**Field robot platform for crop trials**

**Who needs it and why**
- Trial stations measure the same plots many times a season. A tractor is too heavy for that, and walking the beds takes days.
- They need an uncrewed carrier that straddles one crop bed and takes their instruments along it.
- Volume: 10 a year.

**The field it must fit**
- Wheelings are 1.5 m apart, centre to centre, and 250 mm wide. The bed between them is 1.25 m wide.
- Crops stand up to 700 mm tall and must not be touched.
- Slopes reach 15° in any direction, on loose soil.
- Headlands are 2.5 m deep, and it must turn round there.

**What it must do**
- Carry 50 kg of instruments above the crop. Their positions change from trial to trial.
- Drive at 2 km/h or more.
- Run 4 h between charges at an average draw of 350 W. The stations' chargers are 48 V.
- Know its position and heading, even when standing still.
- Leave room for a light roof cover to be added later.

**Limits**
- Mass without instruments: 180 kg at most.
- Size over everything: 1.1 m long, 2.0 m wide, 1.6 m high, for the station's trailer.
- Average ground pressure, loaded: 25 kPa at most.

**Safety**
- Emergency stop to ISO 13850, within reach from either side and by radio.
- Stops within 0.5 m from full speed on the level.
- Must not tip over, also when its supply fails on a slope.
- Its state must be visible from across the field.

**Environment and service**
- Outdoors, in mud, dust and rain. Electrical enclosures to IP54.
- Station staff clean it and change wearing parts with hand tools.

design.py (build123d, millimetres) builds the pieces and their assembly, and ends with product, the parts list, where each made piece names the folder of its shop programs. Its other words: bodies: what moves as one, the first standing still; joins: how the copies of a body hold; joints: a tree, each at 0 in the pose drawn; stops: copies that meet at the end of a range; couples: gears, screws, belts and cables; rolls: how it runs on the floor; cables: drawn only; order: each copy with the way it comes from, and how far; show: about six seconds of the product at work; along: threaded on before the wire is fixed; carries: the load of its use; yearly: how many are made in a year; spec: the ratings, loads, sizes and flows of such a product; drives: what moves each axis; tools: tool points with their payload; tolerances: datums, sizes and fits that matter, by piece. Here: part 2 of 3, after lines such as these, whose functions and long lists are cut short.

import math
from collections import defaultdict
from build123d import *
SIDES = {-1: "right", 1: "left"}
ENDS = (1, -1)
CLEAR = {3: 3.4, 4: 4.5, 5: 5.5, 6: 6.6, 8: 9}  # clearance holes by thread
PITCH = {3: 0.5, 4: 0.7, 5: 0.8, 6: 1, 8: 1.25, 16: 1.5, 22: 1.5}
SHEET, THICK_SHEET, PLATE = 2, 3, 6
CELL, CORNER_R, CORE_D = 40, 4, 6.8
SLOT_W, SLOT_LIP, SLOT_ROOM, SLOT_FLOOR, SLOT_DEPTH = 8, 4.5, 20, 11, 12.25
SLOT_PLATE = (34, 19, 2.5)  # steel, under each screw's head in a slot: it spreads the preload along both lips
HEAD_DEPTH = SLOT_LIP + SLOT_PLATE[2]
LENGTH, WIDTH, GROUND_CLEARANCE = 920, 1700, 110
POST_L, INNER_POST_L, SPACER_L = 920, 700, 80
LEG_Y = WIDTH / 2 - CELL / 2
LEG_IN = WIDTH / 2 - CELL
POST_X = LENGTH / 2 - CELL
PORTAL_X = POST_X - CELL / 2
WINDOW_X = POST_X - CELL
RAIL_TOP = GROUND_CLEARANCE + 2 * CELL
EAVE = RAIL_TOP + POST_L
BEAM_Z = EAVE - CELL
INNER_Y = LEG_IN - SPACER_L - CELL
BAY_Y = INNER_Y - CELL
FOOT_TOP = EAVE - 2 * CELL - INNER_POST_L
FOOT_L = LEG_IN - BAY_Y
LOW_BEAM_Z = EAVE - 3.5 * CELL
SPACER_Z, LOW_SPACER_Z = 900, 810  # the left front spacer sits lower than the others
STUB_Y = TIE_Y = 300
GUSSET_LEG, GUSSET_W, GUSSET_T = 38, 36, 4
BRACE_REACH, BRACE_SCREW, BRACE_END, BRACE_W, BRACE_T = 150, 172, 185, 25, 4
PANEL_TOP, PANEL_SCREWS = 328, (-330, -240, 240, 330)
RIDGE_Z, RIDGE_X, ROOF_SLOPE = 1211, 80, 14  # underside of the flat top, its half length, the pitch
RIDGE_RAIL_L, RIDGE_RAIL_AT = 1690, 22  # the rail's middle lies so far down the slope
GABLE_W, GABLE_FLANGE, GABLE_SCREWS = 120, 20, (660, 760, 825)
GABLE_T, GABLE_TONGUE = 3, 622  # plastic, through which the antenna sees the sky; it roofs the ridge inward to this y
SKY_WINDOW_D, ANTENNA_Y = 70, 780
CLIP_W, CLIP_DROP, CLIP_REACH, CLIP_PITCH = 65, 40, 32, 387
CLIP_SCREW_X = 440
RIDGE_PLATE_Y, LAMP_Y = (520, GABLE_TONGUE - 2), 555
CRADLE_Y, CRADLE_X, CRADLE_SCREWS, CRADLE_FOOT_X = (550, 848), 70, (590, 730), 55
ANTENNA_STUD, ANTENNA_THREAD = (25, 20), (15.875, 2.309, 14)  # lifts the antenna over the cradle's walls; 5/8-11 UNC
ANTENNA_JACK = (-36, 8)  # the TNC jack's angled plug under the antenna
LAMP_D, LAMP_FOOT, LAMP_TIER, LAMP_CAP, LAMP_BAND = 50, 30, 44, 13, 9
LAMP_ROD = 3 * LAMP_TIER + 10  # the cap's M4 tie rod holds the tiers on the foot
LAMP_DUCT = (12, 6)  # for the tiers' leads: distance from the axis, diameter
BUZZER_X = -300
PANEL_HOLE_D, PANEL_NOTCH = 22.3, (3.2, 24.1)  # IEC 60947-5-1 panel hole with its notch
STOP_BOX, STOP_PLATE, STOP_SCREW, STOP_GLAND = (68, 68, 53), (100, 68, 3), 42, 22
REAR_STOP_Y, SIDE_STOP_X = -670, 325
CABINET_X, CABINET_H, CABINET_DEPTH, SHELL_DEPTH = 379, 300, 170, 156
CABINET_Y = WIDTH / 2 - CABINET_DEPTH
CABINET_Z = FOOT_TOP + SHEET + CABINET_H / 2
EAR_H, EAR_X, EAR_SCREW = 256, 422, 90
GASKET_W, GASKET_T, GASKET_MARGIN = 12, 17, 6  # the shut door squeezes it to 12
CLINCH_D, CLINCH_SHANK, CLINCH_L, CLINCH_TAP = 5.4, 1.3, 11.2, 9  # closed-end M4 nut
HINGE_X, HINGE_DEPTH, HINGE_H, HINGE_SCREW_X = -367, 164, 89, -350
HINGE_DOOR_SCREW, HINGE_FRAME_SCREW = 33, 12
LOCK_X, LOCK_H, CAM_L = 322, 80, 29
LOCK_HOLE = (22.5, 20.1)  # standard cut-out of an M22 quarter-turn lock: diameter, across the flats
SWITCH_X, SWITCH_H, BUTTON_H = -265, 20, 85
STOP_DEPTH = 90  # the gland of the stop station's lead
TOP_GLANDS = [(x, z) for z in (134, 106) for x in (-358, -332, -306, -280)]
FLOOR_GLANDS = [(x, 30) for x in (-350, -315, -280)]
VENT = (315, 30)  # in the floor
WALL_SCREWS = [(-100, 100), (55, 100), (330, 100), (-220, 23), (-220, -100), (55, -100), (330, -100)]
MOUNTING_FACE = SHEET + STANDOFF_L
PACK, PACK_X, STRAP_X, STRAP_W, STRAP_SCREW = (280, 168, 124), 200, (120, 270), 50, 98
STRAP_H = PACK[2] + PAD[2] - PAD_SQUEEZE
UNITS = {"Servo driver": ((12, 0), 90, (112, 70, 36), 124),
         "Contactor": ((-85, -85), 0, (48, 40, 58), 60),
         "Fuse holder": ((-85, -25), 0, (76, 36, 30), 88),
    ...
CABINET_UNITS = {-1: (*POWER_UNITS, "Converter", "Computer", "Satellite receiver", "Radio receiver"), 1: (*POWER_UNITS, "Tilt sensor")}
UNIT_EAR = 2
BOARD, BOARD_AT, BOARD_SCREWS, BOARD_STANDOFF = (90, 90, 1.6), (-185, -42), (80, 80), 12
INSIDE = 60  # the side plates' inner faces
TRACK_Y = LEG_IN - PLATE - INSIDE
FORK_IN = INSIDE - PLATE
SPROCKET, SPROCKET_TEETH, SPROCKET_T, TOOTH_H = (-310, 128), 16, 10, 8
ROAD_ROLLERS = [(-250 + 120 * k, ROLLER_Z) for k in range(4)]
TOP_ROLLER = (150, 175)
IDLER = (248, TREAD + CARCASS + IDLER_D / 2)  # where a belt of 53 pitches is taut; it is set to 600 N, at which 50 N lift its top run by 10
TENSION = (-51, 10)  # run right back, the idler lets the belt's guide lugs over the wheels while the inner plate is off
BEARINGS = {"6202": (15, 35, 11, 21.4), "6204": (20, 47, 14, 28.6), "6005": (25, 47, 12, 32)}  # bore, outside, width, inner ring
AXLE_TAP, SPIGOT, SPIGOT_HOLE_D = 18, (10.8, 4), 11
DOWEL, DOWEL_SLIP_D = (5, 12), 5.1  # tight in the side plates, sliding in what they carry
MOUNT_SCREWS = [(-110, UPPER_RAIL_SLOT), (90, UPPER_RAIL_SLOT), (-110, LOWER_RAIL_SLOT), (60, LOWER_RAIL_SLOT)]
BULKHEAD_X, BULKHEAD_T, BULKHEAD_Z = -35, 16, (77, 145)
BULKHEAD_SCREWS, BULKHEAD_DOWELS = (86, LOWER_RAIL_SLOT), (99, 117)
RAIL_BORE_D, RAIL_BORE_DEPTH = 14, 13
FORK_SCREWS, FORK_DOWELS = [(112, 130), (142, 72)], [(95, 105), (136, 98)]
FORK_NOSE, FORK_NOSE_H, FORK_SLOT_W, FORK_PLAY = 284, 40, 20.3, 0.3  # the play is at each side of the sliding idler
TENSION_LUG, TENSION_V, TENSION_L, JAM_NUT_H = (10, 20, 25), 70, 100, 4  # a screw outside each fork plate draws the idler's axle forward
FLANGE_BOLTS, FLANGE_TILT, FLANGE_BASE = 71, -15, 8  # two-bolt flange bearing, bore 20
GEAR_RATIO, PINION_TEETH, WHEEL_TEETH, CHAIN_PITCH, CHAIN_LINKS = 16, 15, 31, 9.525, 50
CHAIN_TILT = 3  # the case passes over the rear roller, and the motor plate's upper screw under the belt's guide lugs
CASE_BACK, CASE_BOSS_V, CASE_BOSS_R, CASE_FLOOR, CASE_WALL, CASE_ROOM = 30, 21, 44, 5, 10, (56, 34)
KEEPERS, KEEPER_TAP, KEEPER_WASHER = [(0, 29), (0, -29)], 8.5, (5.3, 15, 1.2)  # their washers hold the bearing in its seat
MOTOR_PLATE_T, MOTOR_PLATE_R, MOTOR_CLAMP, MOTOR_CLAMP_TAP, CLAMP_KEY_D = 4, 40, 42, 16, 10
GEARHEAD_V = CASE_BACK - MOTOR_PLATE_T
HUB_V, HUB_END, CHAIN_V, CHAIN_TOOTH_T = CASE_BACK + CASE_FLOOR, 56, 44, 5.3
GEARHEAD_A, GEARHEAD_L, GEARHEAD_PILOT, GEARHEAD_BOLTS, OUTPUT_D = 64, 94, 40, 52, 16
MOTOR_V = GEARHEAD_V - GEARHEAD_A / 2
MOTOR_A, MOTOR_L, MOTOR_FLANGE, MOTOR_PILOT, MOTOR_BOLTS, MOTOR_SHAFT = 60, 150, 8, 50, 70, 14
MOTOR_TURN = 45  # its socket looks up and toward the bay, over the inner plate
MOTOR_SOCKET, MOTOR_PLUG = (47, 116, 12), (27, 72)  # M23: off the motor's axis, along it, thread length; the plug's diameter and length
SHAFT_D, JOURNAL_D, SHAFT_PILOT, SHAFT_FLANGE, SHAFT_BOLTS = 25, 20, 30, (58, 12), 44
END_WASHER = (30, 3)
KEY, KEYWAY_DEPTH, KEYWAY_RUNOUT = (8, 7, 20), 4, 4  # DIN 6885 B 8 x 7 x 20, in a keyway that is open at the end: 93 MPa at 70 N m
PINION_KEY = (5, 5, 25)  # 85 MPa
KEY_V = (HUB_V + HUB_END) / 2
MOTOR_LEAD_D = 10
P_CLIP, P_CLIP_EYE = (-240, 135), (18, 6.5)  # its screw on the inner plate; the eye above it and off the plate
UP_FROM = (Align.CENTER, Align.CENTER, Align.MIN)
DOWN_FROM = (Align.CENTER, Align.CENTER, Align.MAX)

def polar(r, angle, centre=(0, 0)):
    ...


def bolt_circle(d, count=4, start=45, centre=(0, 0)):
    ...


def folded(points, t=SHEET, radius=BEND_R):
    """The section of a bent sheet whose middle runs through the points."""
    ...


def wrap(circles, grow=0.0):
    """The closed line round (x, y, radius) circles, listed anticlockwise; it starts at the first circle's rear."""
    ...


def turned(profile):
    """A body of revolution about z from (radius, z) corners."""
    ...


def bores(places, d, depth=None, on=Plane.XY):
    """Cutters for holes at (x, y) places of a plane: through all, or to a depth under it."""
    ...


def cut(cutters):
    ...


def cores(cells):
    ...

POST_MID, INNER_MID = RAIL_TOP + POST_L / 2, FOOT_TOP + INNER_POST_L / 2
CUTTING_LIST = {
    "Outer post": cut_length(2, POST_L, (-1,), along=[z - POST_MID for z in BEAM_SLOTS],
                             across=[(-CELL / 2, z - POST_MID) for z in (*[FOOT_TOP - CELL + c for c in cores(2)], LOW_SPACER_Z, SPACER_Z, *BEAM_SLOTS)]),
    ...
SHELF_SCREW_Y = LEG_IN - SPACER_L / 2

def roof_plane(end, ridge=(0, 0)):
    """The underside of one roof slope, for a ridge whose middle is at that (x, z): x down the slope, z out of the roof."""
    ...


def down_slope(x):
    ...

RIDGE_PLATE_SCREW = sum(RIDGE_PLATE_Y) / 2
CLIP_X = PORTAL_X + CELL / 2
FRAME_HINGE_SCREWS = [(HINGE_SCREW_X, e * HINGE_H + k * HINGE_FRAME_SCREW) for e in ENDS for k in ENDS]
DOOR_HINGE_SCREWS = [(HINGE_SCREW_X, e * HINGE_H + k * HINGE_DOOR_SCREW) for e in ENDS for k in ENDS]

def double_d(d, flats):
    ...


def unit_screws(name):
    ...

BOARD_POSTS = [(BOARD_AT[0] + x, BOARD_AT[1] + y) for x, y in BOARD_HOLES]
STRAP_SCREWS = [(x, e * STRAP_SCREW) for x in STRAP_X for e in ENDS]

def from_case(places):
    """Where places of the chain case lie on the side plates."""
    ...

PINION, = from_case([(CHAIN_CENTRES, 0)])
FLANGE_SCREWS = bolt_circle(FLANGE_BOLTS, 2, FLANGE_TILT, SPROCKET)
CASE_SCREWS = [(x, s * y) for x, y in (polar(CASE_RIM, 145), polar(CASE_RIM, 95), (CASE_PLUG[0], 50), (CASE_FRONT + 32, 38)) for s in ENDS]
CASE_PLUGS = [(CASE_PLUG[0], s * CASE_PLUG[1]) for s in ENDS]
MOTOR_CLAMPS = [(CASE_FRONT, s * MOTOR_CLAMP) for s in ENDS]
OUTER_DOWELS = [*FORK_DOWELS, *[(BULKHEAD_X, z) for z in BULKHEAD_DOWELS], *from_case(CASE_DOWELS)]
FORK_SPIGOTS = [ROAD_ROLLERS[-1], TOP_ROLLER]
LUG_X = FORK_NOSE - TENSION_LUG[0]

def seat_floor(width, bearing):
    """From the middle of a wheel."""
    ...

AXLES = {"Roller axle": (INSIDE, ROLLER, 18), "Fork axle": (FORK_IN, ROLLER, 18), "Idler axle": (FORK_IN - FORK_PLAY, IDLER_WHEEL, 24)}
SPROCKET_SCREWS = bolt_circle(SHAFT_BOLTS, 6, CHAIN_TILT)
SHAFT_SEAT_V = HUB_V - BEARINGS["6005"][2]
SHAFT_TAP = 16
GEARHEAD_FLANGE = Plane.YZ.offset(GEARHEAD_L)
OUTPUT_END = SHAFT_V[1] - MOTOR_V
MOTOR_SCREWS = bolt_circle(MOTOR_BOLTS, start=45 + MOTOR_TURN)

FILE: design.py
def make_gearhead_case():  # z along the output, x toward the motor
    a = GEARHEAD_A / 2
    with BuildPart() as case:
        Box(GEARHEAD_A, GEARHEAD_A, GEARHEAD_A)
        chamfer(case.edges().filter_by(Axis.Z), 4)
        Cylinder(GEARHEAD_PILOT / 2 - 0.02, a + 3, align=UP_FROM)
        with BuildSketch(Plane.YZ):
            Circle(MOTOR_A / 2 - 1)
        extrude(amount=GEARHEAD_L)
        with BuildSketch(GEARHEAD_FLANGE):
            RectangleRounded(MOTOR_A, MOTOR_A, 4, rotation=MOTOR_TURN)
        extrude(amount=-12)
        cut(bores([(0, 0)], 20.1, a + 24, Plane.XY.offset(a + 3)) + bores(bolt_circle(GEARHEAD_BOLTS), 5, 14, Plane.XY.offset(a)))
        cut(bores([(0, 0)], 24.1, GEARHEAD_L + 1, GEARHEAD_FLANGE) + bores([(0, 0)], MOTOR_PILOT + 0.04, 4, GEARHEAD_FLANGE))
        cut(bores(MOTOR_SCREWS, 5, 12, GEARHEAD_FLANGE))
    return case.part


def make_gearhead_output():  # with its key
    shoulder = CASE_BACK - MOTOR_V
    with BuildPart() as shaft:
        add(turned([(0, -20), (10, -20), (10, shoulder), (OUTPUT_D / 2, shoulder), (OUTPUT_D / 2, OUTPUT_END), (0, OUTPUT_END)]))
        with Locations((OUTPUT_D / 2 - 0.5, 0, shoulder)):
            Box(*PINION_KEY, align=UP_FROM)
        cut(bores([(0, 0)], 6, SHAFT_TAP, Plane.XY.offset(OUTPUT_END)))
    return shaft.part


def make_gearhead_input():  # with the keyed hub for the motor's shaft
    with BuildPart() as shaft:
        with BuildSketch(Plane.YZ):
            Circle(12)
        extrude(amount=GEARHEAD_L - 5)
        cut(bores([(0, 0)], 20.4) + bores([(0, 0)], MOTOR_SHAFT, 30, GEARHEAD_FLANGE))
        with Locations((GEARHEAD_L - 15, 0, -6.8)):
            Box(30, 5, 5, mode=Mode.SUBTRACT)
    return shaft.part


def make_motor():
    """z = 0 is the flange's face, the shaft points to -z, the angled, keyed socket for its lead stands at +x."""
    r, (off, mouth, thread) = MOTOR_A / 2, MOTOR_SOCKET
    with BuildPart() as motor:
        with BuildSketch():
            RectangleRounded(MOTOR_A, MOTOR_A, 4)
        extrude(amount=MOTOR_FLANGE)
        add(turned([(0, -3), (MOTOR_PILOT / 2, -3), (MOTOR_PILOT / 2, 1), (r - 0.5, 1), (r - 0.5, 84), (r - 1.5, 84), (r - 1.5, 86), (r - 0.5, 86), (r - 0.5, 124), (r - 2, 124),
                    (r - 2, MOTOR_L - 3), (r - 5, MOTOR_L), (0, MOTOR_L)]))
        with Locations((r - 6, 0, mouth + 16)):
            Box(off - r + 6, 22, 20, align=(Align.MIN, Align.CENTER, Align.CENTER))
        add(Pos(off, 0, mouth) * turned([(0, -thread), (11.5, -thread), (11.5, 0), (13, 0), (13, 26), (11, 28), (0, 28)]))
        cut(bores(bolt_circle(MOTOR_BOLTS), CLEAR[5]))
        cut(bores([(0, 0)], MOTOR_SHAFT + 0.1, 140, Plane.XY.offset(131)) + bores([(0, 0)], 35, 62, Plane.XY.offset(79)))
    return motor.part


def make_motor_plug():  # M23 x 1; z runs from its mouth to its cable
    (d, length), thread = MOTOR_PLUG, MOTOR_SOCKET[2]
    return turned([(0, thread), (11.5, thread), (11.5, 0), (d / 2, 0), (d / 2, 20), (12, 22), (12, 52), (8, length), (0, length)])


def make_motor_rotor():
    r = MOTOR_SHAFT / 2
    with BuildPart() as rotor:
        add(turned([(0, -30), (r, -30), (r, 18), (17, 18), (17, 78), (r, 78), (r, 130), (0, 130)]))
        with Locations((6.5, 0, -18)):
            Box(5, 5, 20)  # key
    return rotor.part


def make_flange_bearing():
    """Oval housing; z = 0 is its seat."""
    with BuildPart() as housing:
        for turn in (0, 180):
            extrude(Rot(0, 0, turn) * Face(Wire(wrap([(0, 0, 27.5), (FLANGE_BOLTS / 2, 0, 9.5)]))), FLANGE_BASE, dir=(0, 0, 1))
        add(turned([(0, 0), (26, 0), (26, 13), (23, 16), (0, 16)]))
        cut(bores([(0, 0)], 30.1) + bores(bolt_circle(FLANGE_BOLTS, 2, 0), 10))
    return housing.part


INSERT_L, INSERT_SCREW = 24, 20


def make_flange_bearing_insert():
    with BuildPart() as ring:
        add(turned([(JOURNAL_D / 2, 0), (15, 0), (15, INSERT_L), (JOURNAL_D / 2, INSERT_L)]))
        cut(bores([(0, INSERT_SCREW)], 5, 16, Plane.YZ.offset(16)))
    return ring.part


def make_gusset():
    """Die-cast corner gusset; its feet lie along +x and +y."""
    with BuildPart() as gusset:
        with BuildSketch():
            Polygon((0, 0), (GUSSET_LEG, 0), (GUSSET_LEG, GUSSET_T), (GUSSET_T, GUSSET_LEG), (0, GUSSET_LEG), align=None)
        extrude(amount=GUSSET_W / 2, both=True)
        with Locations((GUSSET_T, GUSSET_T)):
            Box(GUSSET_LEG, GUSSET_LEG, GUSSET_W - 6, align=(Align.MIN, Align.MIN, Align.CENTER), mode=Mode.SUBTRACT)
        cut(bores([(CELL / 2, 0)], CLEAR[6], on=Plane.XZ) + bores([(CELL / 2, 0)], CLEAR[6], on=Plane.YZ))
    return gusset.part


NUT_TOP, NUT_BOTTOM = -1.5, -8.5


def hammer_head(top):
    """What turns in under the lips of slot 8; z = 0 is the profile's face, x runs along the slot."""
    with BuildPart() as head:
        with Locations((0, 0, NUT_BOTTOM)):
            Box(7.7, 16, -SLOT_LIP - NUT_BOTTOM, align=UP_FROM)
            Cylinder(3.85, top - NUT_BOTTOM, align=UP_FROM)
    return head.part


def make_hammer_nut():
    with BuildPart() as nut:
        add(hammer_head(NUT_TOP))
        cut(bores([(0, 0)], 6))
    return nut.part


def make_slot_plate():  # x runs along the slot
    with BuildPart() as plate:
        with BuildSketch():
            RectangleRounded(*SLOT_PLATE[:2], 2)
        extrude(amount=-SLOT_PLATE[2])
        cut(bores([(0, 0)], 8.2))
    return plate.part


CLIP_EYE, CLIP_EYE_D = 15, 22


def cable_clip(tie):
    """Quarter-turn block for slot 8, with a tie that makes an eye in that plane."""
    with BuildPart() as clip:
        add(hammer_head(0))
        Box(16, 22, 4, align=UP_FROM)
        with BuildSketch(tie):
            with Locations((0, CLIP_EYE)):
                Circle(CLIP_EYE_D / 2 + 1.5)
                Circle(CLIP_EYE_D / 2, mode=Mode.SUBTRACT)
        extrude(amount=2.5, both=True)
    return clip.part


def make_cable_clip(): return cable_clip(Plane.YZ)
def make_crosswise_cable_clip(): return cable_clip(Plane.XZ)


def make_p_clip():
    with BuildPart() as clip:
        with BuildSketch(Plane.YZ):
            with Locations((-6, 0)):
                Rectangle(P_CLIP_EYE[0] + 4, 2, align=(Align.MIN, Align.MIN))
            with Locations(P_CLIP_EYE):
                Circle(P_CLIP_EYE[1])
                Circle(MOTOR_LEAD_D / 2, mode=Mode.SUBTRACT)
        extrude(amount=6, both=True)
        cut(bores([(0, 0)], CLEAR[5]))
    return clip.part


def make_vent(): return turned([(3, -8), (8, -8), (8, 0), (10, 0), (10, 6), (8, 8), (0, 8), (0, 4), (3, 4)])


def make_blind_nut():
    r, end, floor = CLINCH_D / 2 + 0.04, CLINCH_SHANK - CLINCH_L, CLINCH_SHANK - CLINCH_TAP
    return turned([(2, CLINCH_SHANK), (r, CLINCH_SHANK), (r, 0), (3.2, 0), (3.2, -2.5), (2.6, -2.5), (2.6, end), (0, end), (0, floor), (2, floor)])


PANEL_THREAD = 14


def panel_fitting(head, behind=0, ring_screws=0):
    """A fitting with an M22 x 1.5 neck and a lug for the hole's notch; head is its (radius, z) outline in front of the panel."""
    tail = [(0, -PANEL_THREAD - behind), (9.5, -PANEL_THREAD - behind), (9.5, -PANEL_THREAD)] if behind else [(0, -PANEL_THREAD)]
    with BuildPart() as fitting:
        add(turned([*tail, (11, -PANEL_THREAD), (11, 0), *head]))
        Box(PANEL_NOTCH[1] - PANEL_HOLE_D / 2 - 0.3, PANEL_NOTCH[0] - 0.3, SHEET - 0.3, align=(Align.MIN, Align.CENTER, Align.MAX))
        if ring_screws:
            with Locations((0, 0, 8)):
                with PolarLocations(21.5, ring_screws, 30):
                    Cylinder(2.2, 0.8, align=UP_FROM)
    return fitting.part


def make_lock_housing():
    with BuildPart() as housing:
        extrude(double_d(22, LOCK_HOLE[1] - 0.2), -PANEL_THREAD)
        add(turned([(0, 0), (14, 0), (14, 2.5), (12, 5), (0, 5)]))
        cut(bores([(0, 0)], 12.1))
    return housing.part


def make_stop_box():  # y is up, its gland points down
    with BuildPart() as box:
        Box(*STOP_PLATE, align=UP_FROM)
        with Locations((0, 0, STOP_PLATE[2])):
            Box(*STOP_BOX, align=UP_FROM)
        fillet(box.edges().filter_by(Axis.Z), 5)
        add(Plane((0, -STOP_BOX[1] / 2, STOP_PLATE[2] + STOP_BOX[2] / 2), (1, 0, 0), (0, -1, 0)) * turned([(0, 0), (10, 0), (10, STOP_GLAND - 6), (7, STOP_GLAND), (0, STOP_GLAND)]))
        cut(bores(STOP_SCREWS, CLEAR[6]) + bores([(0, 0)], 22, PANEL_THREAD, Plane.XY.offset(STOP_LID)))
    return box.part


STOP_SCREWS, STOP_LID = [(e * STOP_SCREW, e * CELL / 2) for e in ENDS], STOP_PLATE[2] + STOP_BOX[2]


def make_panel_nut(): return hex_nut(22, 27, 4)
def make_gland_nut(): return hex_nut(16, 20, 5)
def make_push_button(): return panel_fitting([(13.5, 0), (13.5, 2), (11, 3.5), (8, 3.5), (8, 2.5), (7, 2.5), (7, 4), (0, 4.5)], 16)
def make_key_switch(): return panel_fitting([(27, 0), (27, 4), (24, 8), (19, 8), (18, 3), (13, 3), (12, 10), (5, 10), (5, 6), (0, 6)], 26, 6)
def make_charge_socket(): return panel_fitting([(27, 0), (27, 4), (24, 8), (19, 8), (19, 12), (17, 14), (0, 14)], 26, 6)
def make_stop_button(): return turned([(0, -PANEL_THREAD), (11, -PANEL_THREAD), (11, 0), (15, 0), (15, 8), (10, 10), (10, 18), (20, 20), (20, 27), (15, 32), (0, 34)])
def make_lamp_foot(): return panel_fitting([(22, 0), (24, 2), (24, LAMP_FOOT), (2, LAMP_FOOT), (2, LAMP_FOOT - 12), (0, LAMP_FOOT - 12)])
def make_lamp_cap(): return turned([(0, -LAMP_ROD), (2, -LAMP_ROD), (2, 0), (LAMP_D / 2 - 1, 0), (LAMP_D / 2 - 1, LAMP_CAP - 3), (LAMP_D / 2 - 4, LAMP_CAP), (0, LAMP_CAP)])
def make_buzzer(): return turned([(0, -10), (3, -10), (3, 0), (11, 0), (11, 14), (14, 15), (14, 36), (11, 40), (0, 40)])


def make_antenna_stud():
    (d, height), (thread, _, length) = ANTENNA_STUD, ANTENNA_THREAD
    return turned([(4, 0), (d / 2, 0), (d / 2, height), (thread / 2, height), (thread / 2, height + length), (0, height + length), (0, 14), (4, 14)])


def make_satellite_antenna():
    r, depth = ANTENNA_THREAD[0] / 2, ANTENNA_THREAD[2] + 2
    with BuildPart() as antenna:
        add(turned([(r, 0), (20, 0), (22, 12), (65, 30), (65, 37), (58, 44), (40, 52), (18, 56), (0, 57), (0, depth), (r, depth)]))
        with Locations((ANTENNA_JACK[0], 0, ANTENNA_JACK[1] - 5)):
            Cylinder(6, 20, align=UP_FROM)
    return antenna.part


def make_lamp_tier():
    """A lens on a bayonet ring."""
    r = LAMP_D / 2
    with BuildPart() as tier:
        add(turned([(0, 0), (r - 1, 0), (r, 1), (r, LAMP_BAND - 0.5), (r - 1, LAMP_BAND), (r - 1, LAMP_TIER - 0.5), (r - 1.5, LAMP_TIER), (0, LAMP_TIER)]))
        cut(bores([(0, 0)], 4.2) + bores([(LAMP_DUCT[0], 0)], LAMP_DUCT[1]))
    return tier.part


CAM_DEPTH = CABINET_DEPTH - SHELL_DEPTH + THICK_SHEET  # from the door's face to the back of the frame


def make_lock_spindle():
    with BuildPart() as spindle:
        add(turned([(0, -CAM_DEPTH), (6, -CAM_DEPTH), (6, 2), (0, 2)]))
        with BuildSketch(Plane.XY.offset(2)):
            RegularPolygon(5, 3)
        extrude(amount=5)
        with Locations((0, 0, -CAM_DEPTH)):
            Box(7, 7, 2.7, align=DOWN_FROM)
        cut(bores([(0, 0)], 5, 10, Plane.XY.offset(7.3 - CAM_DEPTH)))
    return spindle.part


def make_lock_cam():  # its wings draw the door onto the gasket
    with BuildPart() as cam:
        with BuildSketch():
            with Locations(((CAM_L - 9) / 2, 0)):
                RectangleRounded(CAM_L + 9, 14, 3)
            Rectangle(7.1, 7.1, mode=Mode.SUBTRACT)
        extrude(amount=-3)
        extrude(Plane.YZ.offset(CAM_L - 14) * folded([(-20, -9), (-8, -1.5), (8, -1.5), (20, -9)], 3), 14)
    return cam.part


HINGE_REACH, HINGE_LEAF = HINGE_SCREW_X - HINGE_X, 3
HINGE_FRAME_Z, HINGE_DOOR_Z = SHELL_DEPTH - HINGE_DEPTH, CABINET_DEPTH - SHEET - HINGE_DEPTH


def make_hinge_base():  # the pin lies along y
    with BuildPart() as leaf:
        with Locations((-2, 0, HINGE_FRAME_Z)):
            Box(HINGE_REACH + 10, 44, HINGE_LEAF, align=(Align.MIN, Align.CENTER, Align.MIN))
            Box(4, 44, -HINGE_FRAME_Z, align=(Align.MIN, Align.CENTER, Align.MIN))
        Cylinder(3.6, 44, rotation=(90, 0, 0))
        Cylinder(2, 82, rotation=(90, 0, 0))
        cut(bores([(HINGE_REACH, e * HINGE_FRAME_SCREW) for e in ENDS], CLEAR[4]))
    return leaf.part


def make_hinge_leaf():
    with BuildPart() as leaf:
        with Locations((0, 0, HINGE_DOOR_Z)):
            Box(HINGE_REACH + 10, 82, HINGE_LEAF, align=(Align.MIN, Align.CENTER, Align.MAX))
        Cylinder(HINGE_DOOR_Z - 0.1, 82, rotation=(90, 0, 0))
        Box(2 * HINGE_REACH + 12, 44.2, 20, mode=Mode.SUBTRACT)
        cut(bores([(0, 0)], 4.1, on=Plane.XZ) + bores([(HINGE_REACH, e * HINGE_DOOR_SCREW) for e in ENDS], 4))
    return leaf.part


RADIO_L, RADIO_EYE = 140, 13


def make_radio_antenna():
    """A sleeve dipole that hangs from its lug; z = 0 is the post's face."""
    with BuildPart() as antenna:
        with Locations((-10, 0, 0)):
            Box(40, 22, GUSSET_T, align=UP_FROM)
        add(Plane((-15, 0, RADIO_EYE), (0, 1, 0), (-1, 0, 0)) * turned([(0, 0), (7, 0), (7, 8), (11, 12), (11, RADIO_L - 4), (8, RADIO_L), (0, RADIO_L)]))
        cut(bores([(0, 0)], CLEAR[6]))
    return antenna.part


def make_pack():
    with BuildPart() as pack:
        Box(*PACK, align=UP_FROM)
        fillet(pack.edges().filter_by(Axis.X), 6)
        with Locations(*[(x - PACK_X + e * (STRAP_W / 2 + 3.2), 0, PACK[2]) for x in STRAP_X for e in ENDS]):
            Box(6, PACK[1] - 20, STRAP_H + SHEET - PACK[2], align=UP_FROM)  # ribs that guide the straps
        with Locations((-PACK[0] / 2, 0, 90)):
            Box(12, 40, 18)  # keyed power plug
    return pack.part


SOCKET_H = 8


def cased_unit(name, fins=0):
    """A unit on two ears, with a keyed socket strip on its lid."""
    _, _, (length, width, height), span = UNITS[name]
    with BuildPart() as unit:
        Box(length, width, height, align=UP_FROM)
        fillet(unit.edges().filter_by(Axis.Z), 2)
        Box(span + 10, min(width, 30) - 6, UNIT_EAR, align=UP_FROM)
        with Locations((0, 0, height)):
            Box(length - 12, 12, SOCKET_H, align=UP_FROM)
            for k in range(fins):
                with GridLocations(1, width - 6 - 12 * k, 1, 2):
                    Box(length - 6, 2, SOCKET_H - 2, align=UP_FROM)
        cut(bores(bolt_circle(span, 2, 0), CLEAR[4]))
    return unit.part


def make_battery_isolator():
    with BuildPart() as isolator:
        add(cased_unit("Battery isolator"))
        with Locations((0, 0, UNITS["Battery isolator"][2][2])):
            Cylinder(9, SOCKET_H + 4, align=UP_FROM)
            with Locations((0, 0, SOCKET_H + 4)):
                Box(8, 34, 14, align=UP_FROM)  # handle
    return isolator.part


def make_din_rail():  # EN 60715 top hat 35 x 7.5
    span, half = UNITS["Computer"][3], [(13, 0.5), (13, 7), (17.5, 7)]
    with BuildPart() as rail:
        extrude(Plane.YZ * folded([(-y, z) for y, z in half[::-1]] + half, 1, 0.8), span / 2 + 10, both=True)
        cut(bores(bolt_circle(span, 2, 0), CLEAR[4]))
    return rail.part


RELAY = (22.5, 80, 100)


def make_safety_relay():  # clips over the rail's lips
    with BuildPart() as relay:
        with Locations((0, 0, 4)):
            Box(*RELAY, align=UP_FROM)
        Box(30, 33.8, 7.5, align=UP_FROM, mode=Mode.SUBTRACT)
        with Locations((0, 0, 7)):
            Box(30, 35, 1, mode=Mode.SUBTRACT)
    return relay.part


# ---------------------------------------------------------------- standard parts
def button_screw(d, length):
    r, k = {3: 5.7, 4: 7.6, 5: 9.5, 6: 10.5, 8: 14}[d] / 2, 0.55 * d
    return socketed(turned([(0, -length), (d / 2, -length), (d / 2, 0), (r, 0), (r, 0.15 * k), (0.9 * r, 0.4 * k), (0.68 * r, 0.75 * k), (0.4 * r, k), (0, k)]), 0.6 * d, k)


def cap_screw(d, length):
    r = {4: 7, 5: 8.5, 6: 10, 8: 13}[d] / 2
    return socketed(turned([(0, -length), (d / 2, -length), (d / 2, 0), (r, 0), (r, d), (0, d)]), 0.8 * d, d)


def countersunk_screw(d, length):
    r = 1.12 * d
    return socketed(turned([(0, -length), (d / 2, -length), (d / 2, d / 2 - r), (r, 0), (0, 0)]), 2 * d / 3, 0)


def set_screw(d, length):
    return socketed(turned([(0, -length), (d / 2 - 0.6, -length), (d / 2, 0.6 - length), (d / 2, 0), (0, 0)]), d / 2, 0)


def socketed(blank, flats, top):
    with BuildPart() as screw:
        add(blank)
        with BuildSketch(Plane.XY.offset(top)):
            RegularPolygon(flats / 2, 6, major_radius=False)
        extrude(amount=-0.55 * flats, mode=Mode.SUBTRACT)
    return screw.part


def ring(bore, outside, height):
    return turned([(bore / 2, 0), (outside / 2, 0), (outside / 2, height), (bore / 2, height)])


def hex_nut(d, flats, height):
    with BuildPart() as nut:
        with BuildSketch():
            RegularPolygon(flats / 2, 6, major_radius=False)
            Circle(d / 2, mode=Mode.SUBTRACT)
        extrude(amount=height)
    return nut.part


def inner_ring(code):
    bore, _, width, shoulder = BEARINGS[code]
    return ring(bore, shoulder, width)


def outer_ring(code):
    _, outside, width, shoulder = BEARINGS[code]
    return ring(shoulder + 0.1, outside, width)


def make_tension_screw():
    with BuildPart() as screw:
        with BuildSketch():
            RegularPolygon(13 / 2, 6, major_radius=False)
        extrude(amount=5.3)
        Cylinder(4, TENSION_L, align=DOWN_FROM)
    return screw.part


def make_dowel():
    r, length = DOWEL[0] / 2, DOWEL[1]
    return turned([(0, 0), (r - 0.5, 0), (r, 0.5), (r, length - 0.5), (r - 0.5, length), (0, length)])


def make_gland():
    with BuildPart() as gland:
        add(turned([(5, -8), (8, -8), (8, 0), (7.6, 0), (7.6, 5.5), (10.6, 5.5), (10.6, 19), (7.6, 25), (5, 25)]))
        add(hex_nut(10, 19, 3.5))
    return gland.part


# ---------------------------------------------------------------- where everything goes, and in which order
X, Y, Z = Vector(1, 0, 0), Vector(0, 1, 0), Vector(0, 0, 1)
places, bodies = defaultdict(list), defaultdict(list, frame=[])
joins, joints, couples, stops, drives, wheels = [], [], [], [], [], []
screws = {}  # piece name: (kind, thread, length)


def at(origin, z_dir=Z, x_dir=None):
    z_dir = Vector(z_dir)
    return Location(Plane(origin, x_dir or (Y if abs(z_dir.X) > 0.5 else X), z_dir))


def copy_of(piece, place, body="frame"):
    places[piece].append(place)
    bodies[body].append(f"{piece}-{len(places[piece])}")
    return bodies[body][-1]


def put(steps, copies, way=None, travel=60, via=None, **how):
    """One step of the order: the copies come from that way; via lists the moves that bring them to its start."""
    if way:
        how.update({"path": [list(way * travel), *map(list, via)]} if via else {"from": list(way), "travel": travel})
    steps.append({"put": [copies] if isinstance(copies, str) else copies, **how})
    return copies


def put_group(steps, name, own_steps, way=None, travel=60, **how):
    steps.append({"group": name, "steps": own_steps})
    put(steps, "@" + name, way, travel, **how)


def screw_name(kind, d, length):
    return f"{kind} screw M{d}x{length} with nylon patch"


def screw_in(steps, kind, d, length, seats, way, body="frame", travel=None, via=None):
    """Screws whose heads bear at the seats and face that way."""
    piece = screw_name(kind, d, length)
    screws[piece] = (kind, d, length)
    return put(steps, [copy_of(piece, at(seat, way), body) for seat in seats], way, travel or length + 15, via)


WASHERS = {5: (5.3, 10, 1), 6: (6.4, 12, 1.6), 8: (8.4, 16, 1.6)}  # ISO 7089


def washered(steps, kind, d, length, seats, way):
    put(steps, [copy_of(f"Washer M{d}", at(seat, way)) for seat in seats], way, 20)
    screw_in(steps, kind, d, length, [seat + way * WASHERS[d][2] for seat in seats], way)


def turn_in(steps, piece, seat, way, along, travel=20):
    """A hammer head drops into the slot and turns a quarter."""
    return put(steps, copy_of(piece, at(seat, way, along)), way, travel, turn={"at": list(seat), "axis": list(way), "angle": 90})


def hammer_nuts(steps, seats, way, along):
    for seat in seats:
        turn_in(steps, "Hammer nut", seat, way, along)


def slot_screws(steps, seats, way, grip):
    screw_in(steps, "Button", 6, 12, [Vector(seat) + way * grip for seat in seats], way)


def fix_on_slots(steps, piece, place, seats, way, along, grip=SHEET, come=None, travel=60):
    hammer_nuts(steps, seats, way, along)
    copy = put(steps, copy_of(piece, place), come or way, travel)
    slot_screws(steps, seats, way, grip)
    return copy


def slot_set(steps, seat, way, slot, length):
    """A screw with its slot plate, started in the tapped hole at seat; it is tightened through a key hole once its head is in the slot."""
    kit, head = [], Vector(seat) + way * HEAD_DEPTH
    screw_in(kit, "Button", 8, length, [head], way)
    put(kit, copy_of("Slot plate", at(head, way, slot)), -way, length + 5)
    put_group(steps, f"set {len(places['Slot plate'])}", kit, way, length + 15)


def end_screws(steps, piece, middle, along, wide, end, slot=None):
    row = CUTTING_LIST[piece]
    for c in cores(row["cells"]):
        slot_set(steps, Vector(middle) + wide * c + along * end * row["length"] / 2, along * end, slot or wide, 25)


def member(piece, middle, along, wide, ends=None, slot=None):
    """A profile with its end screws; ends names those that it takes now, if the others would stand in a slot's way."""
    steps = []
    put(steps, copy_of(piece, at(middle, along, wide)))
    for end in CUTTING_LIST[piece]["taps"] if ends is None else ends:
        end_screws(steps, piece, middle, along, wide, end, slot)
    return steps


def slide_in(steps, own_steps, way, travel):
    put_group(steps, own_steps[0]["put"][0].lower().replace("-", " "), own_steps, way, travel)


def gusset_place(corner, a, b):
    return at(corner, a.cross(b), a)


def fit_gusset(steps, corner, a, b, slot):
    """In the corner between two faces that run along a and b; the second face's slot runs along slot."""
    feet = [(corner + a * CELL / 2, b, a), (corner + b * CELL / 2, a, slot)]
    for seat, way, along in feet:
        hammer_nuts(steps, [seat], way, along)
    put(steps, copy_of("Gusset", gusset_place(corner, a, b)), a + b, 15)
    for seat, way, _ in feet:
        slot_screws(steps, [seat], way, GUSSET_T)


def leg(side):
    steps, y = member("Bottom rail", (0, side * LEG_Y, RAIL_TOP - CELL), X, Z), side * LEG_Y
    for end in ENDS:
        slide_in(steps, member("Outer post", (end * POST_X, y, POST_MID), Z, X * end), X * end, 120)
    slide_in(steps, member("Top rail", (0, y, BEAM_Z), X, Z), Z, 120)
    return steps


def portal(end):
    x, beam_under = end * PORTAL_X, BEAM_Z - CELL
    steps = member("Span beam", (x, 0, BEAM_Z), Y, Z, ends=())
    low, stub_seats = member("Low beam", (x, 0, LOW_BEAM_Z), Y, Z), {}
    for side in SIDES:
        out = Y * side
        slide_in(steps, member("Inner post", (x, side * INNER_Y, INNER_MID), Z, Y, ends=(1,)), out, 220)
        put(low, copy_of("Beam stub", at((x, side * STUB_Y, beam_under - CELL / 2))), Z)
        fit_gusset(low, Vector(x, side * (STUB_Y + CELL / 2), beam_under - CELL), out, Z, Z)
        corner = Vector(x, side * (STUB_Y - CELL / 2), beam_under)
        fix_on_slots(steps, "Gusset", gusset_place(corner, -out, -Z), [corner - out * CELL / 2], -Z, Y, GUSSET_T)
        stub_seats[side] = corner - Z * CELL / 2
        hammer_nuts(low, [stub_seats[side]], -out, Z)
    slide_in(steps, low, -Z, INNER_POST_L + 40)
    for side in SIDES:
        out, z = Y * side, LOW_SPACER_Z if (end, side) == (1, 1) else SPACER_Z
        screw_in(steps, "Button", 6, 12, [stub_seats[side] - out * GUSSET_T], -out, travel=50, via=[X * end * 80])
        slide_in(steps, member("Post spacer", (x, side * (LEG_IN - SPACER_L / 2), z), Y, Z), -Z, z - FOOT_TOP + 40)
        corner, kit = Vector(x, side * LEG_IN, z - CELL / 2), []  # the gusset's nut slides down the outer post with the bridge
        put(kit, copy_of("Gusset", gusset_place(corner, -out, -Z)))
        slot_screws(kit, [corner - Z * CELL / 2], -out, GUSSET_T)
        put(kit, copy_of("Hammer nut", at(corner - Z * CELL / 2, -out, Z)), out, 20)
        hammer_nuts(steps, [corner - out * CELL / 2], -Z, Y)
        slide_in(steps, kit, -Z, 60)
        slot_screws(steps, [corner - out * CELL / 2], -Z, GUSSET_T)
        end_screws(steps, "Inner post", (x, side * INNER_Y, INNER_MID), Z, Y, -1)
        slide_in(steps, member("Foot block", (x, side * (LEG_IN - FOOT_L / 2), FOOT_TOP - CELL), out, Z), out, 200)
        if (end, side) == (1, -1):
            fix_on_slots(steps, "Radio antenna", at(RADIO_AT, out, Z), [RADIO_AT], out, Z, GUSSET_T, X)
        corner = Vector(x, side * BAY_Y, LOW_BEAM_Z - CELL / 2)
        hammer_nuts(steps, [corner - Z * BRACE_SCREW], -out, Z)
        fix_on_slots(steps, "Knee brace", gusset_place(corner, -out, -Z), [corner - out * BRACE_SCREW], -Z, Y, BRACE_T, -out - Z)
        slot_screws(steps, [corner - Z * BRACE_SCREW], -out, BRACE_T)
    return steps


def bridge():
    steps = []
    for end in ENDS:
        put_group(steps, f"portal {end:+d}", portal(end), X * end if steps else None)
    for side in SIDES:
        slide_in(steps, member("Roof tie", (0, side * TIE_Y, EAVE - CELL / 2), X, Z, slot=Y), Y * side, LEG_IN - TIE_Y + 60)
        for end in ENDS:
            fit_gusset(steps, Vector(end * WINDOW_X, side * TIE_Y, EAVE - CELL), X * -end, -Z, Y)
        fix_on_slots(steps, "Cabinet shelf", at((0, side * CABINET_Y, FOOT_TOP), Z, X * side), [(e * PORTAL_X, side * SHELF_SCREW_Y, FOOT_TOP) for e in ENDS], Z, Y)
        for end in ENDS:
            end_screws(steps, "Span beam", (end * PORTAL_X, 0, BEAM_Z), Y, Z, side)
    return steps


def roof_seat(end, distance, y, depth=0):
    return roof_plane(end).from_local_coords((distance, 0, -depth)) + Vector(0, y, RIDGE_Z)

def panel_mount(steps, piece, place, body="frame"):
    """A fitting goes through its hole and takes a nut from behind."""
    way = Plane(place).z_dir
    copies = put(steps, piece(place) if callable(piece) else [copy_of(piece, place, body)], way, 70)
    put(steps, copy_of("Panel nut", place * Pos(0, 0, -SHEET - 4), body), -way, 38)
    return copies


def stack_light(steps, place):
    panel_mount(steps, "Lamp foot", place)
    for k, piece in enumerate(("Green lamp", "Amber lamp", "Red lamp", "Lamp cap")):
        put(steps, copy_of(piece, place * Pos(0, 0, LAMP_FOOT + k * LAMP_TIER)), Z, LAMP_ROD + 10)


def roof(steps):
    for end in ENDS:
        for k in range(-2, 3):
            y = k * CLIP_PITCH
            fix_on_slots(steps, "Roof clip", at((end * CLIP_X, y, EAVE), Z, X * end), [(end * CLIP_X, y + c, EAVE - CELL / 2) for c in cores(2)], X * end, Y)
    ridge = []
    for side in SIDES:
        cradle, place = [], at((0, side * ANTENNA_Y, EAVE), Z, X * side)
        put(cradle, copy_of("Roof cradle", place))
        put(cradle, copy_of("Antenna stud", place * Pos(0, 0, SHEET)), Z, 90)
        screw_in(cradle, "Button", 8, 12, [place.position], -Z)
        put(cradle, copy_of("Satellite antenna", at(place.position + Z * (SHEET + ANTENNA_STUD[1]))), Z, 90)
        if side < 0:
            slide_in(ridge, cradle, None, 0)
            for end in ENDS:
                slope, rail = roof_plane(end), []
                put(rail, copy_of("Ridge rail", at(roof_seat(end, RIDGE_RAIL_AT, 0, CELL / 2), Y, slope.x_dir)))
                hammer_nuts(rail, [roof_seat(end, RIDGE_RAIL_AT, s * y, CELL) for s in SIDES for y in CRADLE_SCREWS], -slope.z_dir, Y)
                slide_in(ridge, rail, slope.z_dir, 60)
        else:
            slide_in(ridge, cradle, -Z, 120)
        for end in ENDS:
            slot_screws(ridge, [roof_seat(end, RIDGE_RAIL_AT, side * y, CELL) for y in CRADLE_SCREWS], -roof_plane(end).z_dir, SHEET)
    feet = [(e * CRADLE_FOOT_X, s * LEG_Y, EAVE) for s in SIDES for e in ENDS]
    hammer_nuts(steps, feet, Z, X)
    put_group(steps, "ridge", ridge, Z, 120)
    slot_screws(steps, feet, Z, SHEET)
    buzzer = Vector(BUZZER_X, -LEG_Y, EAVE)
    hammer_nuts(steps, [buzzer], Z, X)
    put(steps, copy_of("Buzzer", at(buzzer)), Z)
    for side in SIDES:
        for piece, y, screw_ys, t in (("Ridge plate", LAMP_Y, [RIDGE_PLATE_SCREW], SHEET), ("Gable", WIDTH / 2, GABLE_SCREWS, GABLE_T)):
            seats = {end: [roof_seat(end, RIDGE_RAIL_AT, side * s) for s in screw_ys] for end in ENDS}
            for end in ENDS:
                hammer_nuts(steps, seats[end], roof_plane(end).z_dir, Y)
            put(steps, copy_of(piece, at((0, side * y, RIDGE_Z), Z, X * side)), Z, 120)
            for end in ENDS:
                way = roof_plane(end).z_dir
                washered(steps, "Button", 6, 12, [seat + way * t for seat in seats[end]], way)
        for end in ENDS:
            way, seat = roof_plane(end).z_dir, roof_seat(end, down_slope(CLIP_SCREW_X), side * 2 * CLIP_PITCH)
            washered(steps, "Button", 5, 16, [seat + way * GABLE_T], way)
            put(steps, copy_of("Lock nut M5", at(seat - way * SHEET, -way, Y)), -way, 15)
    stack_light(steps, at((0, -LAMP_Y, RIDGE_Z + SHEET)))


def hinge(name, on, origin, axis, **more):
    joints.append({"name": name, "type": "hinge", "on": on, "moves": name, "at": list(origin), "axis": list(axis), **more})


def in_track(side, x, z, v=0):
    return Vector(x, side * (TRACK_Y + v), z)


def bearing(steps, code, place, way, inner_body, outer_body):
    return put(steps, [copy_of(f"Bearing {code} inner", place, inner_body), copy_of(f"Bearing {code} outer", place, outer_body)], way, 40)


def wheel_on_axle(side, axle_piece, wheel_piece, centre, name, carrier):
    """The axle's collar lies between the two bearings, so the wheel goes on before the second."""
    _, (_, width, _, _, code), _ = AXLES[axle_piece]
    steps, origin = [], in_track(side, *centre)
    axle = put(steps, copy_of(axle_piece, at(origin, Y), carrier))
    wheel = copy_of(wheel_piece, at(origin, Y), name)
    for way in (Y, -Y):
        _, outer = bearing(steps, code, at(origin + way * seat_floor(width, code), way), way, carrier, name)
        put(steps, copy_of(axle_piece.replace("axle", "spacer"), at(origin, way), carrier), way, 45)
        joins.append([outer, wheel, "press"])
        if way == Y:
            put(steps, wheel, -Y, 140)
    hinge(name, carrier, origin, Y)
    return steps, wheel, axle


CHAIN_LINE = X.rotate(Axis.Y, -CHAIN_TILT)
MOTOR_X = PINION[0] + GEARHEAD_L


def motor_place(side):
    return at(in_track(side, MOTOR_X, PINION[1], MOTOR_V), X, (Y * -side).rotate(Axis.X, -side * MOTOR_TURN))


def track_drive(side):
    """Chain case, gearmotor, drive shaft and chain."""
    s, out, steps, gearmotor = SIDES[side], Y * side, [], []
    main, pinion, rotor = f"{s} sprocket", f"{s} pinion", f"{s} motor"
    on_shaft, on_pinion = (lambda v, c=c: at(in_track(side, *c, v), out, CHAIN_LINE) for c in (SPROCKET, PINION))
    case = put(steps, copy_of("Chain case", on_shaft(CASE_BACK)))
    _, outer = bearing(steps, "6005", on_shaft(SHAFT_SEAT_V), out, main, "frame")
    keepers = [on_shaft(HUB_V) * Pos(*p) for p in KEEPERS]
    put(steps, [copy_of("Keeper washer", place) for place in keepers], out, 30)
    screw_in(steps, "Button", 5, 8, [place.position + out * KEEPER_WASHER[2] for place in keepers], out)
    put(steps, [copy_of("Case plug", at(in_track(side, *p, CASE_BACK), -out)) for p in from_case(CASE_PLUGS)], -out, 20)
    level = at(in_track(side, *PINION, MOTOR_V), out)
    _, output, hub = put(gearmotor, [copy_of("Gearhead case", level), copy_of("Gearhead output", on_pinion(MOTOR_V), pinion), copy_of("Gearhead input", level, rotor)])
    flange = motor_place(side)
    motor = put(gearmotor, [copy_of("Motor", flange), copy_of("Motor rotor", at(flange.position, X, -out), rotor)], X)
    screw_in(gearmotor, "Cap", 5, 16, [(flange * Pos(x, y, MOTOR_FLANGE)).position for x, y in bolt_circle(MOTOR_BOLTS)], X)
    put(gearmotor, copy_of("Motor plate", at(in_track(side, *PINION, GEARHEAD_V + MOTOR_PLATE_T / 2), -Y, CHAIN_LINE)), out, 40)
    screw_in(gearmotor, "Button", 5, 16, [in_track(side, *p, CASE_BACK) for p in bolt_circle(GEARHEAD_BOLTS, centre=PINION)], out)
    put_group(steps, f"{s} gearmotor", gearmotor, -out)
    washered(steps, "Cap", 8, 20, [in_track(side, *p, GEARHEAD_V) for p in from_case(MOTOR_CLAMPS)], -out)
    put(steps, copy_of("Drive shaft", on_shaft(0), main), -out)
    put(steps, copy_of("Key", on_shaft(KEY_V) * Pos(SHAFT_D / 2 - KEYWAY_DEPTH, 0), main), path=[list(CHAIN_LINE * 8), list(out * 40)])
    chain_wheels = put(steps, [copy_of("Chain pinion", on_pinion(0), pinion), copy_of("Chain wheel", on_shaft(0), main)], out, 40)
    for on, body in ((on_shaft, main), (on_pinion, pinion)):
        put(steps, copy_of("Shaft washer", on(HUB_END), body), out, 30)
        screw_in(steps, "Countersunk", 6, 16, [on(HUB_END + END_WASHER[1]).position], out, body)
    chain = put(steps, copy_of("Chain", on_shaft(CHAIN_V)), in_place="opened")
    joins.append([outer, case, "press"])
    hinge(main, "frame", on_shaft(0).position, Y)
    hinge(pinion, "frame", on_pinion(HUB_V).position, Y)
    hinge(rotor, "frame", flange.position, X)
    couples.append({"follows": pinion, "drive": main, "between": chain_wheels, "belt": chain})
    couples.append({"follows": rotor, "drive": pinion, "ratio": GEAR_RATIO, "between": [hub, output], "unit": True})
    # 1.27 N m (2.35 at the driver's current limit) and 3,000 rpm through 33.1:1 at 90 %; at 70 N m the chain pulls 1,490 N on the gearhead's shaft.
    drives.append({"joint": main, "by": motor, "rated": 36, "peak": 70, "speed": 544, "brake": True})
    return steps


def side_plate(side, sign):
    """The outer (1) or inner (-1) side plate with its dowels and its fork plate; and that fork plate and its lug."""
    steps, fork_steps, inward = [], [], Y * -side * sign
    spot = lambda p, v: in_track(side, *p, sign * v)
    plate = put(steps, copy_of("Outer track plate" if sign > 0 else "Inner track plate", at(spot((0, 0), INSIDE + PLATE / 2), -Y)))
    dowels = put(steps, [copy_of("Dowel", at(spot(p, INSIDE + PLATE), inward)) for p in (OUTER_DOWELS if sign > 0 else FORK_DOWELS)], inward, 20)
    fork = put(fork_steps, copy_of("Fork plate", at(spot((0, 0), FORK_IN + PLATE / 2), -Y)))
    lug = put(fork_steps, copy_of("Tension lug", at(spot((LUG_X, IDLER[1]), FORK_IN), -inward)), X, 20)
    joins.extend([[lug, fork, "weld"], *[[dowel, plate, "press"] for dowel in dowels]])
    put_group(steps, fork.lower().replace("-", " "), fork_steps, inward, 30)
    screw_in(steps, "Button", 6, 12, [spot(p, FORK_IN) for p in FORK_SCREWS], inward)
    return steps, fork, lug


def axle_screw(steps, side, sign, centre):
    """The front road roller's screw also passes the side plate; the top roller's only the fork plate."""
    face = INSIDE if centre == TOP_ROLLER else INSIDE + PLATE
    screw_in(steps, "Button", 8, 20 if centre == ROAD_ROLLERS[-1] else 16, [in_track(side, *centre, sign * face)], Y * side * sign)


def track(side):
    s, out = SIDES[side], Y * side
    main, slide, spot = f"{s} sprocket", f"{s} tension", lambda p, v=0: in_track(side, *p, v)
    flat = lambda v, centre=(0, 0): at(spot(centre, v), -Y)
    steps, fork, outer_lug = side_plate(side, 1)
    put_group(steps, f"{s} drive", track_drive(side), -out)
    # The chain runs in grease; the case and the motor plate sit on liquid gasket
    screw_in(steps, "Cap", 5, 35, [spot(p, CASE_BACK) for p in from_case(CASE_SCREWS)], -out)
    sprocket = put(steps, copy_of("Sprocket", flat(0, SPROCKET), main), -out, 120)
    screw_in(steps, "Cap", 8, 20, [spot((SPROCKET[0] + x, SPROCKET[1] + z), -SPROCKET_T / 2) for x, z in SPROCKET_SCREWS], -out, main)
    put(steps, copy_of("Bulkhead", at(spot((BULKHEAD_X, 0)), X * side, out)), -out, DOWEL[1] - PLATE + 1, [-Z * 100])
    screw_in(steps, "Button", 8, 16, [spot((BULKHEAD_X, BULKHEAD_SCREWS[0]), INSIDE + PLATE)], out)
    idler_steps, idler, idler_axle = wheel_on_axle(side, "Idler axle", "Idler", IDLER, f"{s} idler", slide)
    running, rollers = [idler], [*ROAD_ROLLERS, TOP_ROLLER]
    for k, centre in enumerate(rollers, 1):
        own, roller, _ = wheel_on_axle(side, "Fork axle" if centre in FORK_SPIGOTS else "Roller axle", "Roller", centre, f"{s} roller {k}", "frame")
        put_group(steps, f"{s} roller {k}", own, -out, SPIGOT[1] + 1, via=[Z * (90 if centre == TOP_ROLLER else -90)])
        axle_screw(steps, side, 1, centre)
        running.append(roller)
    put_group(steps, f"{s} idler", idler_steps, -out, 160)

    cheek, _, inner_lug = side_plate(side, -1)
    for sign, lug, name in ((1, outer_lug, f"{s} tension screw"), (-1, inner_lug, f"{s} inner tension screw")):
        if sign < 0:
            # The endless belt goes on from the bay side with the idler run back, over the sprocket first, and before the inner plate, whose fork would stop its lugs.
            belt = put(steps, copy_of("Track belt", flat(0)), in_place="wound")
            put_group(steps, f"{s} inner plate", cheek, -out)
        head = spot((FORK_NOSE, IDLER[1]), sign * TENSION_V)
        nut = put(steps, copy_of("Jam nut", at(head - X * TENSION_LUG[0], -X, Z), name), out * sign, 25)
        screw = put(steps, copy_of("Tension screw", at(head, X, Z), name), X, TENSION_L + 10)
        hinge(name, "frame", head, X, range=[-360 * t / PITCH[8] for t in TENSION[::-1]], holds_by=[nut, lug])
        if sign > 0:
            couples.append({"follows": slide, "drive": name, "ratio": -PITCH[8] / 360, "between": [idler_axle, screw]})
        else:  # both screws are turned alike
            couples.append({"follows": name, "drive": slide, "ratio": -360 / PITCH[8], "between": [screw, idler_axle]})
    joints.append({"name": slide, "type": "slide", "on": "frame", "moves": slide, "at": list(spot(IDLER)), "axis": list(X), "range": list(TENSION)})
    stops.extend({"joint": slide, "at": end, "between": [idler_axle, fork]} for end in TENSION)
    for centre in rollers:
        axle_screw(steps, side, -1, centre)
    screw_in(steps, "Button", 8, 16, [spot((BULKHEAD_X, z), -INSIDE - PLATE) for z in BULKHEAD_SCREWS], -out)

    seat = at(spot(SPROCKET, -INSIDE - PLATE), -out, Vector(*polar(1, FLANGE_TILT)).rotate(Axis.X, 90))
    put(steps, [copy_of("Flange bearing", seat), copy_of("Flange bearing insert", seat, main)], -out)
    screw_in(steps, "Button", 8, 25, [spot(p, -INSIDE - PLATE - FLANGE_BASE) for p in FLANGE_SCREWS], -out)
    put(steps, [copy_of("Lock nut M8", at(spot(p, -INSIDE), out)) for p in FLANGE_SCREWS], out, 15, [Z * 40, -out * 80])
    put(steps, copy_of("P clip", at(spot(P_CLIP, -INSIDE - PLATE), -out, X * side)), -out, 20)
    screw_in(steps, "Button", 5, 8, [spot(P_CLIP, -INSIDE - PLATE - 2)], -out)
    grub = Plane(seat).x_dir
    screw_in(steps, "Set", 5, 5, [(seat * Pos(JOURNAL_D / 2 + 5, 0, INSERT_SCREW)).position], grub, main)
    put(steps, copy_of("Motor plug", at(motor_socket(side), -X)), -X, MOTOR_SOCKET[2] + 3, [-out * 80])
    for copy, name in zip(running, (f"{s} idler", *[f"{s} roller {k}" for k in range(1, len(running))])):
        couples.append({"follows": name, "drive": main, "between": [copy, sprocket], "belt": belt})
        if copy in running[:2]:
            wheels.append([name, copy])
    for p in MOUNT_SCREWS:
        slot_set(steps, spot(p, INSIDE + PLATE), out, X, 16)
    return steps


def motor_socket(side):
    return (motor_place(side) * Pos(MOTOR_SOCKET[0], 0, MOTOR_SOCKET[1])).position


def mount_track(steps, side):
    """The track slides along both inner slots of its rail, and one screw through the rail pins it there."""
    put_group(steps, f"{SIDES[side]} track", track(side), X, LENGTH)
    screw_in(steps, "Cap", 8, 45, [(BULKHEAD_X, side * (WIDTH / 2 - RAIL_BORE_DEPTH), BULKHEAD_SCREWS[1])], Y * side)


def in_cabinet(side, x, h, depth):
    return Vector(x, side * (CABINET_Y + depth), CABINET_Z + h)


def equipment(side):
    """The mounting plate with all that it carries"""
    out, steps, face = Y * side, [], lambda p, d=0: in_cabinet(side, *p, MOUNTING_FACE + d)
    plate = put(steps, copy_of("Mounting plate", at(face((0, 0), -PLATE / 2), -Y)))
    posts = put(steps, [copy_of("Wall standoff", at(face(p), -out)) for p in WALL_SCREWS], out, 20)
    pack = put(steps, copy_of("Battery pack", at(face((PACK_X, 0)), out)), out)
    joins.extend([put(steps, copy_of("Pack pad", at(face((x, 0), PACK[2]), out)), out), pack, "glue"] for x in STRAP_X)
    put(steps, [copy_of("Pack strap", at(face((x, 0)), out)) for x in STRAP_X], out, 150)
    screw_in(steps, "Button", 5, 10, [face(p, THICK_SHEET) for p in STRAP_SCREWS], out)
    for name in CABINET_UNITS[side]:
        centre, turn = UNITS[name][:2]
        put(steps, copy_of(name, at(face(centre), out, Z if turn else X)), out)
        screw_in(steps, "Button", 4, 8, [face(p, UNIT_EAR) for p in unit_screws(name)], out)
    if side < 0:
        posts = posts + put(steps, [copy_of("Board standoff", at(face(p, -PLATE), out)) for p in BOARD_POSTS], -out, 20)
        lift = BOARD_STANDOFF - PLATE
        put(steps, copy_of("Signal board", at(face(BOARD_AT, lift), out)), out)
        screw_in(steps, "Button", 3, 6, [face(p, lift + BOARD[2]) for p in BOARD_POSTS], out)
    else:
        place = at(face(UNITS["Computer"][0]), out)
        rail = put(steps, copy_of("DIN rail", place), out)
        screw_in(steps, "Button", 4, 8, [face(p, 1) for p in unit_screws("Computer")], out)
        joins.append([put(steps, copy_of("Safety relay", place), out), rail, "snap"])
    joins.extend([post, plate, "press"] for post in posts)
    return steps


def cabinet(steps, side):
    s, out, spot = SIDES[side], Y * side, lambda *p: in_cabinet(side, *p)
    fix_on_slots(steps, "Lower panel", at((0, side * WIDTH / 2, RAIL_TOP), Z, X * side), [(x, side * LEG_Y, RAIL_TOP) for x in PANEL_SCREWS], Z, X, come=out)
    box, home, door_body = [], at(spot(0, 0, 0), out), f"{s} door"
    shell = put(box, copy_of(f"{s.title()} cabinet shell", home))
    frame = put(box, copy_of("Door frame", home * Pos(0, 0, SHELL_DEPTH - THICK_SHEET)), out)
    walls = [put(box, copy_of("Front wall", home), X), put(box, copy_of("Rear wall", home * Rot(0, 0, 180)), -X)]
    joins.extend([[frame, shell, "weld"], *[[wall, other, "weld"] for wall in walls for other in (shell, frame)]])  # TIG, from outside
    for p in FRAME_HINGE_SCREWS:  # squeezed in through the door's opening
        nut = put(box, copy_of("Blind nut", at(spot(*p, SHELL_DEPTH - THICK_SHEET), out)), -out, 10, [X * 60, out * 60])
        joins.append([nut, frame, "press"])
    ears = [spot(e * PORTAL_X, k * EAR_SCREW, CABINET_DEPTH) for e in ENDS for k in ENDS]
    hammer_nuts(steps, ears, out, Z)
    put_group(steps, f"{s} cabinet", box, out, 200)
    slot_screws(steps, ears, out, SHEET)
    way = Z * -side  # the right cabinet's cables leave at the top, the left one's at the floor
    seats = [spot(x, -side * CABINET_H / 2, depth) for x, depth in (TOP_GLANDS if side < 0 else FLOOR_GLANDS)]
    put(steps, [copy_of("Cable gland", at(seat, way)) for seat in seats], way, 30, [-out * 160])
    put(steps, [copy_of("Gland nut", at(seat - way * SHEET, -way)) for seat in seats], -way, 30, [X * 90, out * 200])
    vent = spot(VENT[0], -CABINET_H / 2, VENT[1])
    put(steps, copy_of("Vent", at(vent, -Z)), -Z, 30, [-out * 160])
    put(steps, copy_of("Gland nut", at(vent + Z * SHEET)), Z, 60, [out * 200])
    rear = spot(-CABINET_X, 0, STOP_DEPTH)
    put(steps, copy_of("Cable gland", at(rear, -X)), -X, 100)
    put(steps, copy_of("Gland nut", at(rear + X * SHEET, X)), X, 90, [out * 140])
    put_group(steps, f"{s} equipment", equipment(side), out, 200)
    put(steps, [copy_of("Sealing washer", at(spot(x, h, 0), -out)) for x, h in WALL_SCREWS], -out, 20)
    screw_in(steps, "Button", 6, 12, [spot(x, h, -1) for x, h in WALL_SCREWS], -out)
    hinges = [at(spot(HINGE_X, e * HINGE_H, HINGE_DEPTH), out) for e in ENDS]
    for place in hinges:
        hinge_base, hinge_leaf = put(steps, [copy_of("Hinge base", place), copy_of("Hinge leaf", place, door_body)], out)
    screw_in(steps, "Button", 4, 12, [spot(*p, SHELL_DEPTH + HINGE_LEAF) for p in FRAME_HINGE_SCREWS], out)

    leaf, locks = [], {}
    sheet = put(leaf, copy_of(f"{s.title()} door", home, door_body))
    # The gasket is glued on the door's inner face and gives 5 mm; drawn free, it stands 1 into the door and 4 into the frame
    joins.append([put(leaf, copy_of("Door gasket", home * Pos(0, 0, CABINET_DEPTH - SHEET / 2 - GASKET_T), door_body), -out), sheet, "glue"])
    for turn in (0, 180):
        joins.append([put(leaf, copy_of("Door rib", home * Location((0, 0, CABINET_DEPTH - SHEET), (0, 0, turn)), door_body), -out), sheet, "glue"])  # structural epoxy
    for piece, h in (("Key switch" if side < 0 else "Charge socket", SWITCH_H), ("Push button", BUTTON_H)):
        panel_mount(leaf, piece, at(spot(SWITCH_X, h, CABINET_DEPTH), out), door_body)
    for name, h in ((f"{s} upper lock", LOCK_H), (f"{s} lower lock", -LOCK_H)):
        place = at(spot(LOCK_X, h, CABINET_DEPTH), out)
        panel_mount(leaf, lambda p: [copy_of("Lock housing", p, door_body), copy_of("Lock spindle", p, name)], place, door_body)
        cam = put(leaf, copy_of("Lock cam", place * Pos(0, 0, -CAM_DEPTH), name), -out, 20)
        screw_in(leaf, "Button", 5, 8, [spot(LOCK_X, h, CABINET_DEPTH - CAM_DEPTH - 3)], -out, name)
        hinge(name, door_body, place.position, out, range=[0, 90], holds_by=[cam, frame])
        locks[name] = 90
    put_group(steps, door_body, leaf, path=[[-5.5, 0, 0], list(out * 90)])
    screw_in(steps, "Button", 4, 6, [spot(*p, CABINET_DEPTH) for p in DOOR_HINGE_SCREWS], out, door_body)
    hinge(door_body, "frame", hinges[0].position, Z * side, range=[0, 90], after=locks, holds_by=[hinge_leaf, hinge_base])


STOP_STATIONS = {-1: Plane((-PORTAL_X - CELL / 2, REAR_STOP_Y, BEAM_Z), -Y, -X), 1: Plane((SIDE_STOP_X, WIDTH / 2, BEAM_Z), -X, Y)}


def stop_station(steps, face):
    seats = [face.from_local_coords(p) for p in STOP_SCREWS]
    hammer_nuts(steps, seats, face.z_dir, face.x_dir)
    put(steps, [copy_of("Stop box", face.location), copy_of("Stop button", face.location * Pos(0, 0, STOP_LID))], face.z_dir)
    slot_screws(steps, seats, face.z_dir, STOP_PLATE[2])


REAR = -WINDOW_X  # the rear portal's front face
CLIP_Z, LOWER_SLOT = (735, 920), BEAM_Z - CELL / 2
STOP_LEAD_X, STOP_CLIP_Z, RAIL_CLIP_X = -POST_X - CELL / 2, (620, 850), (-270, -100, 85, 240)
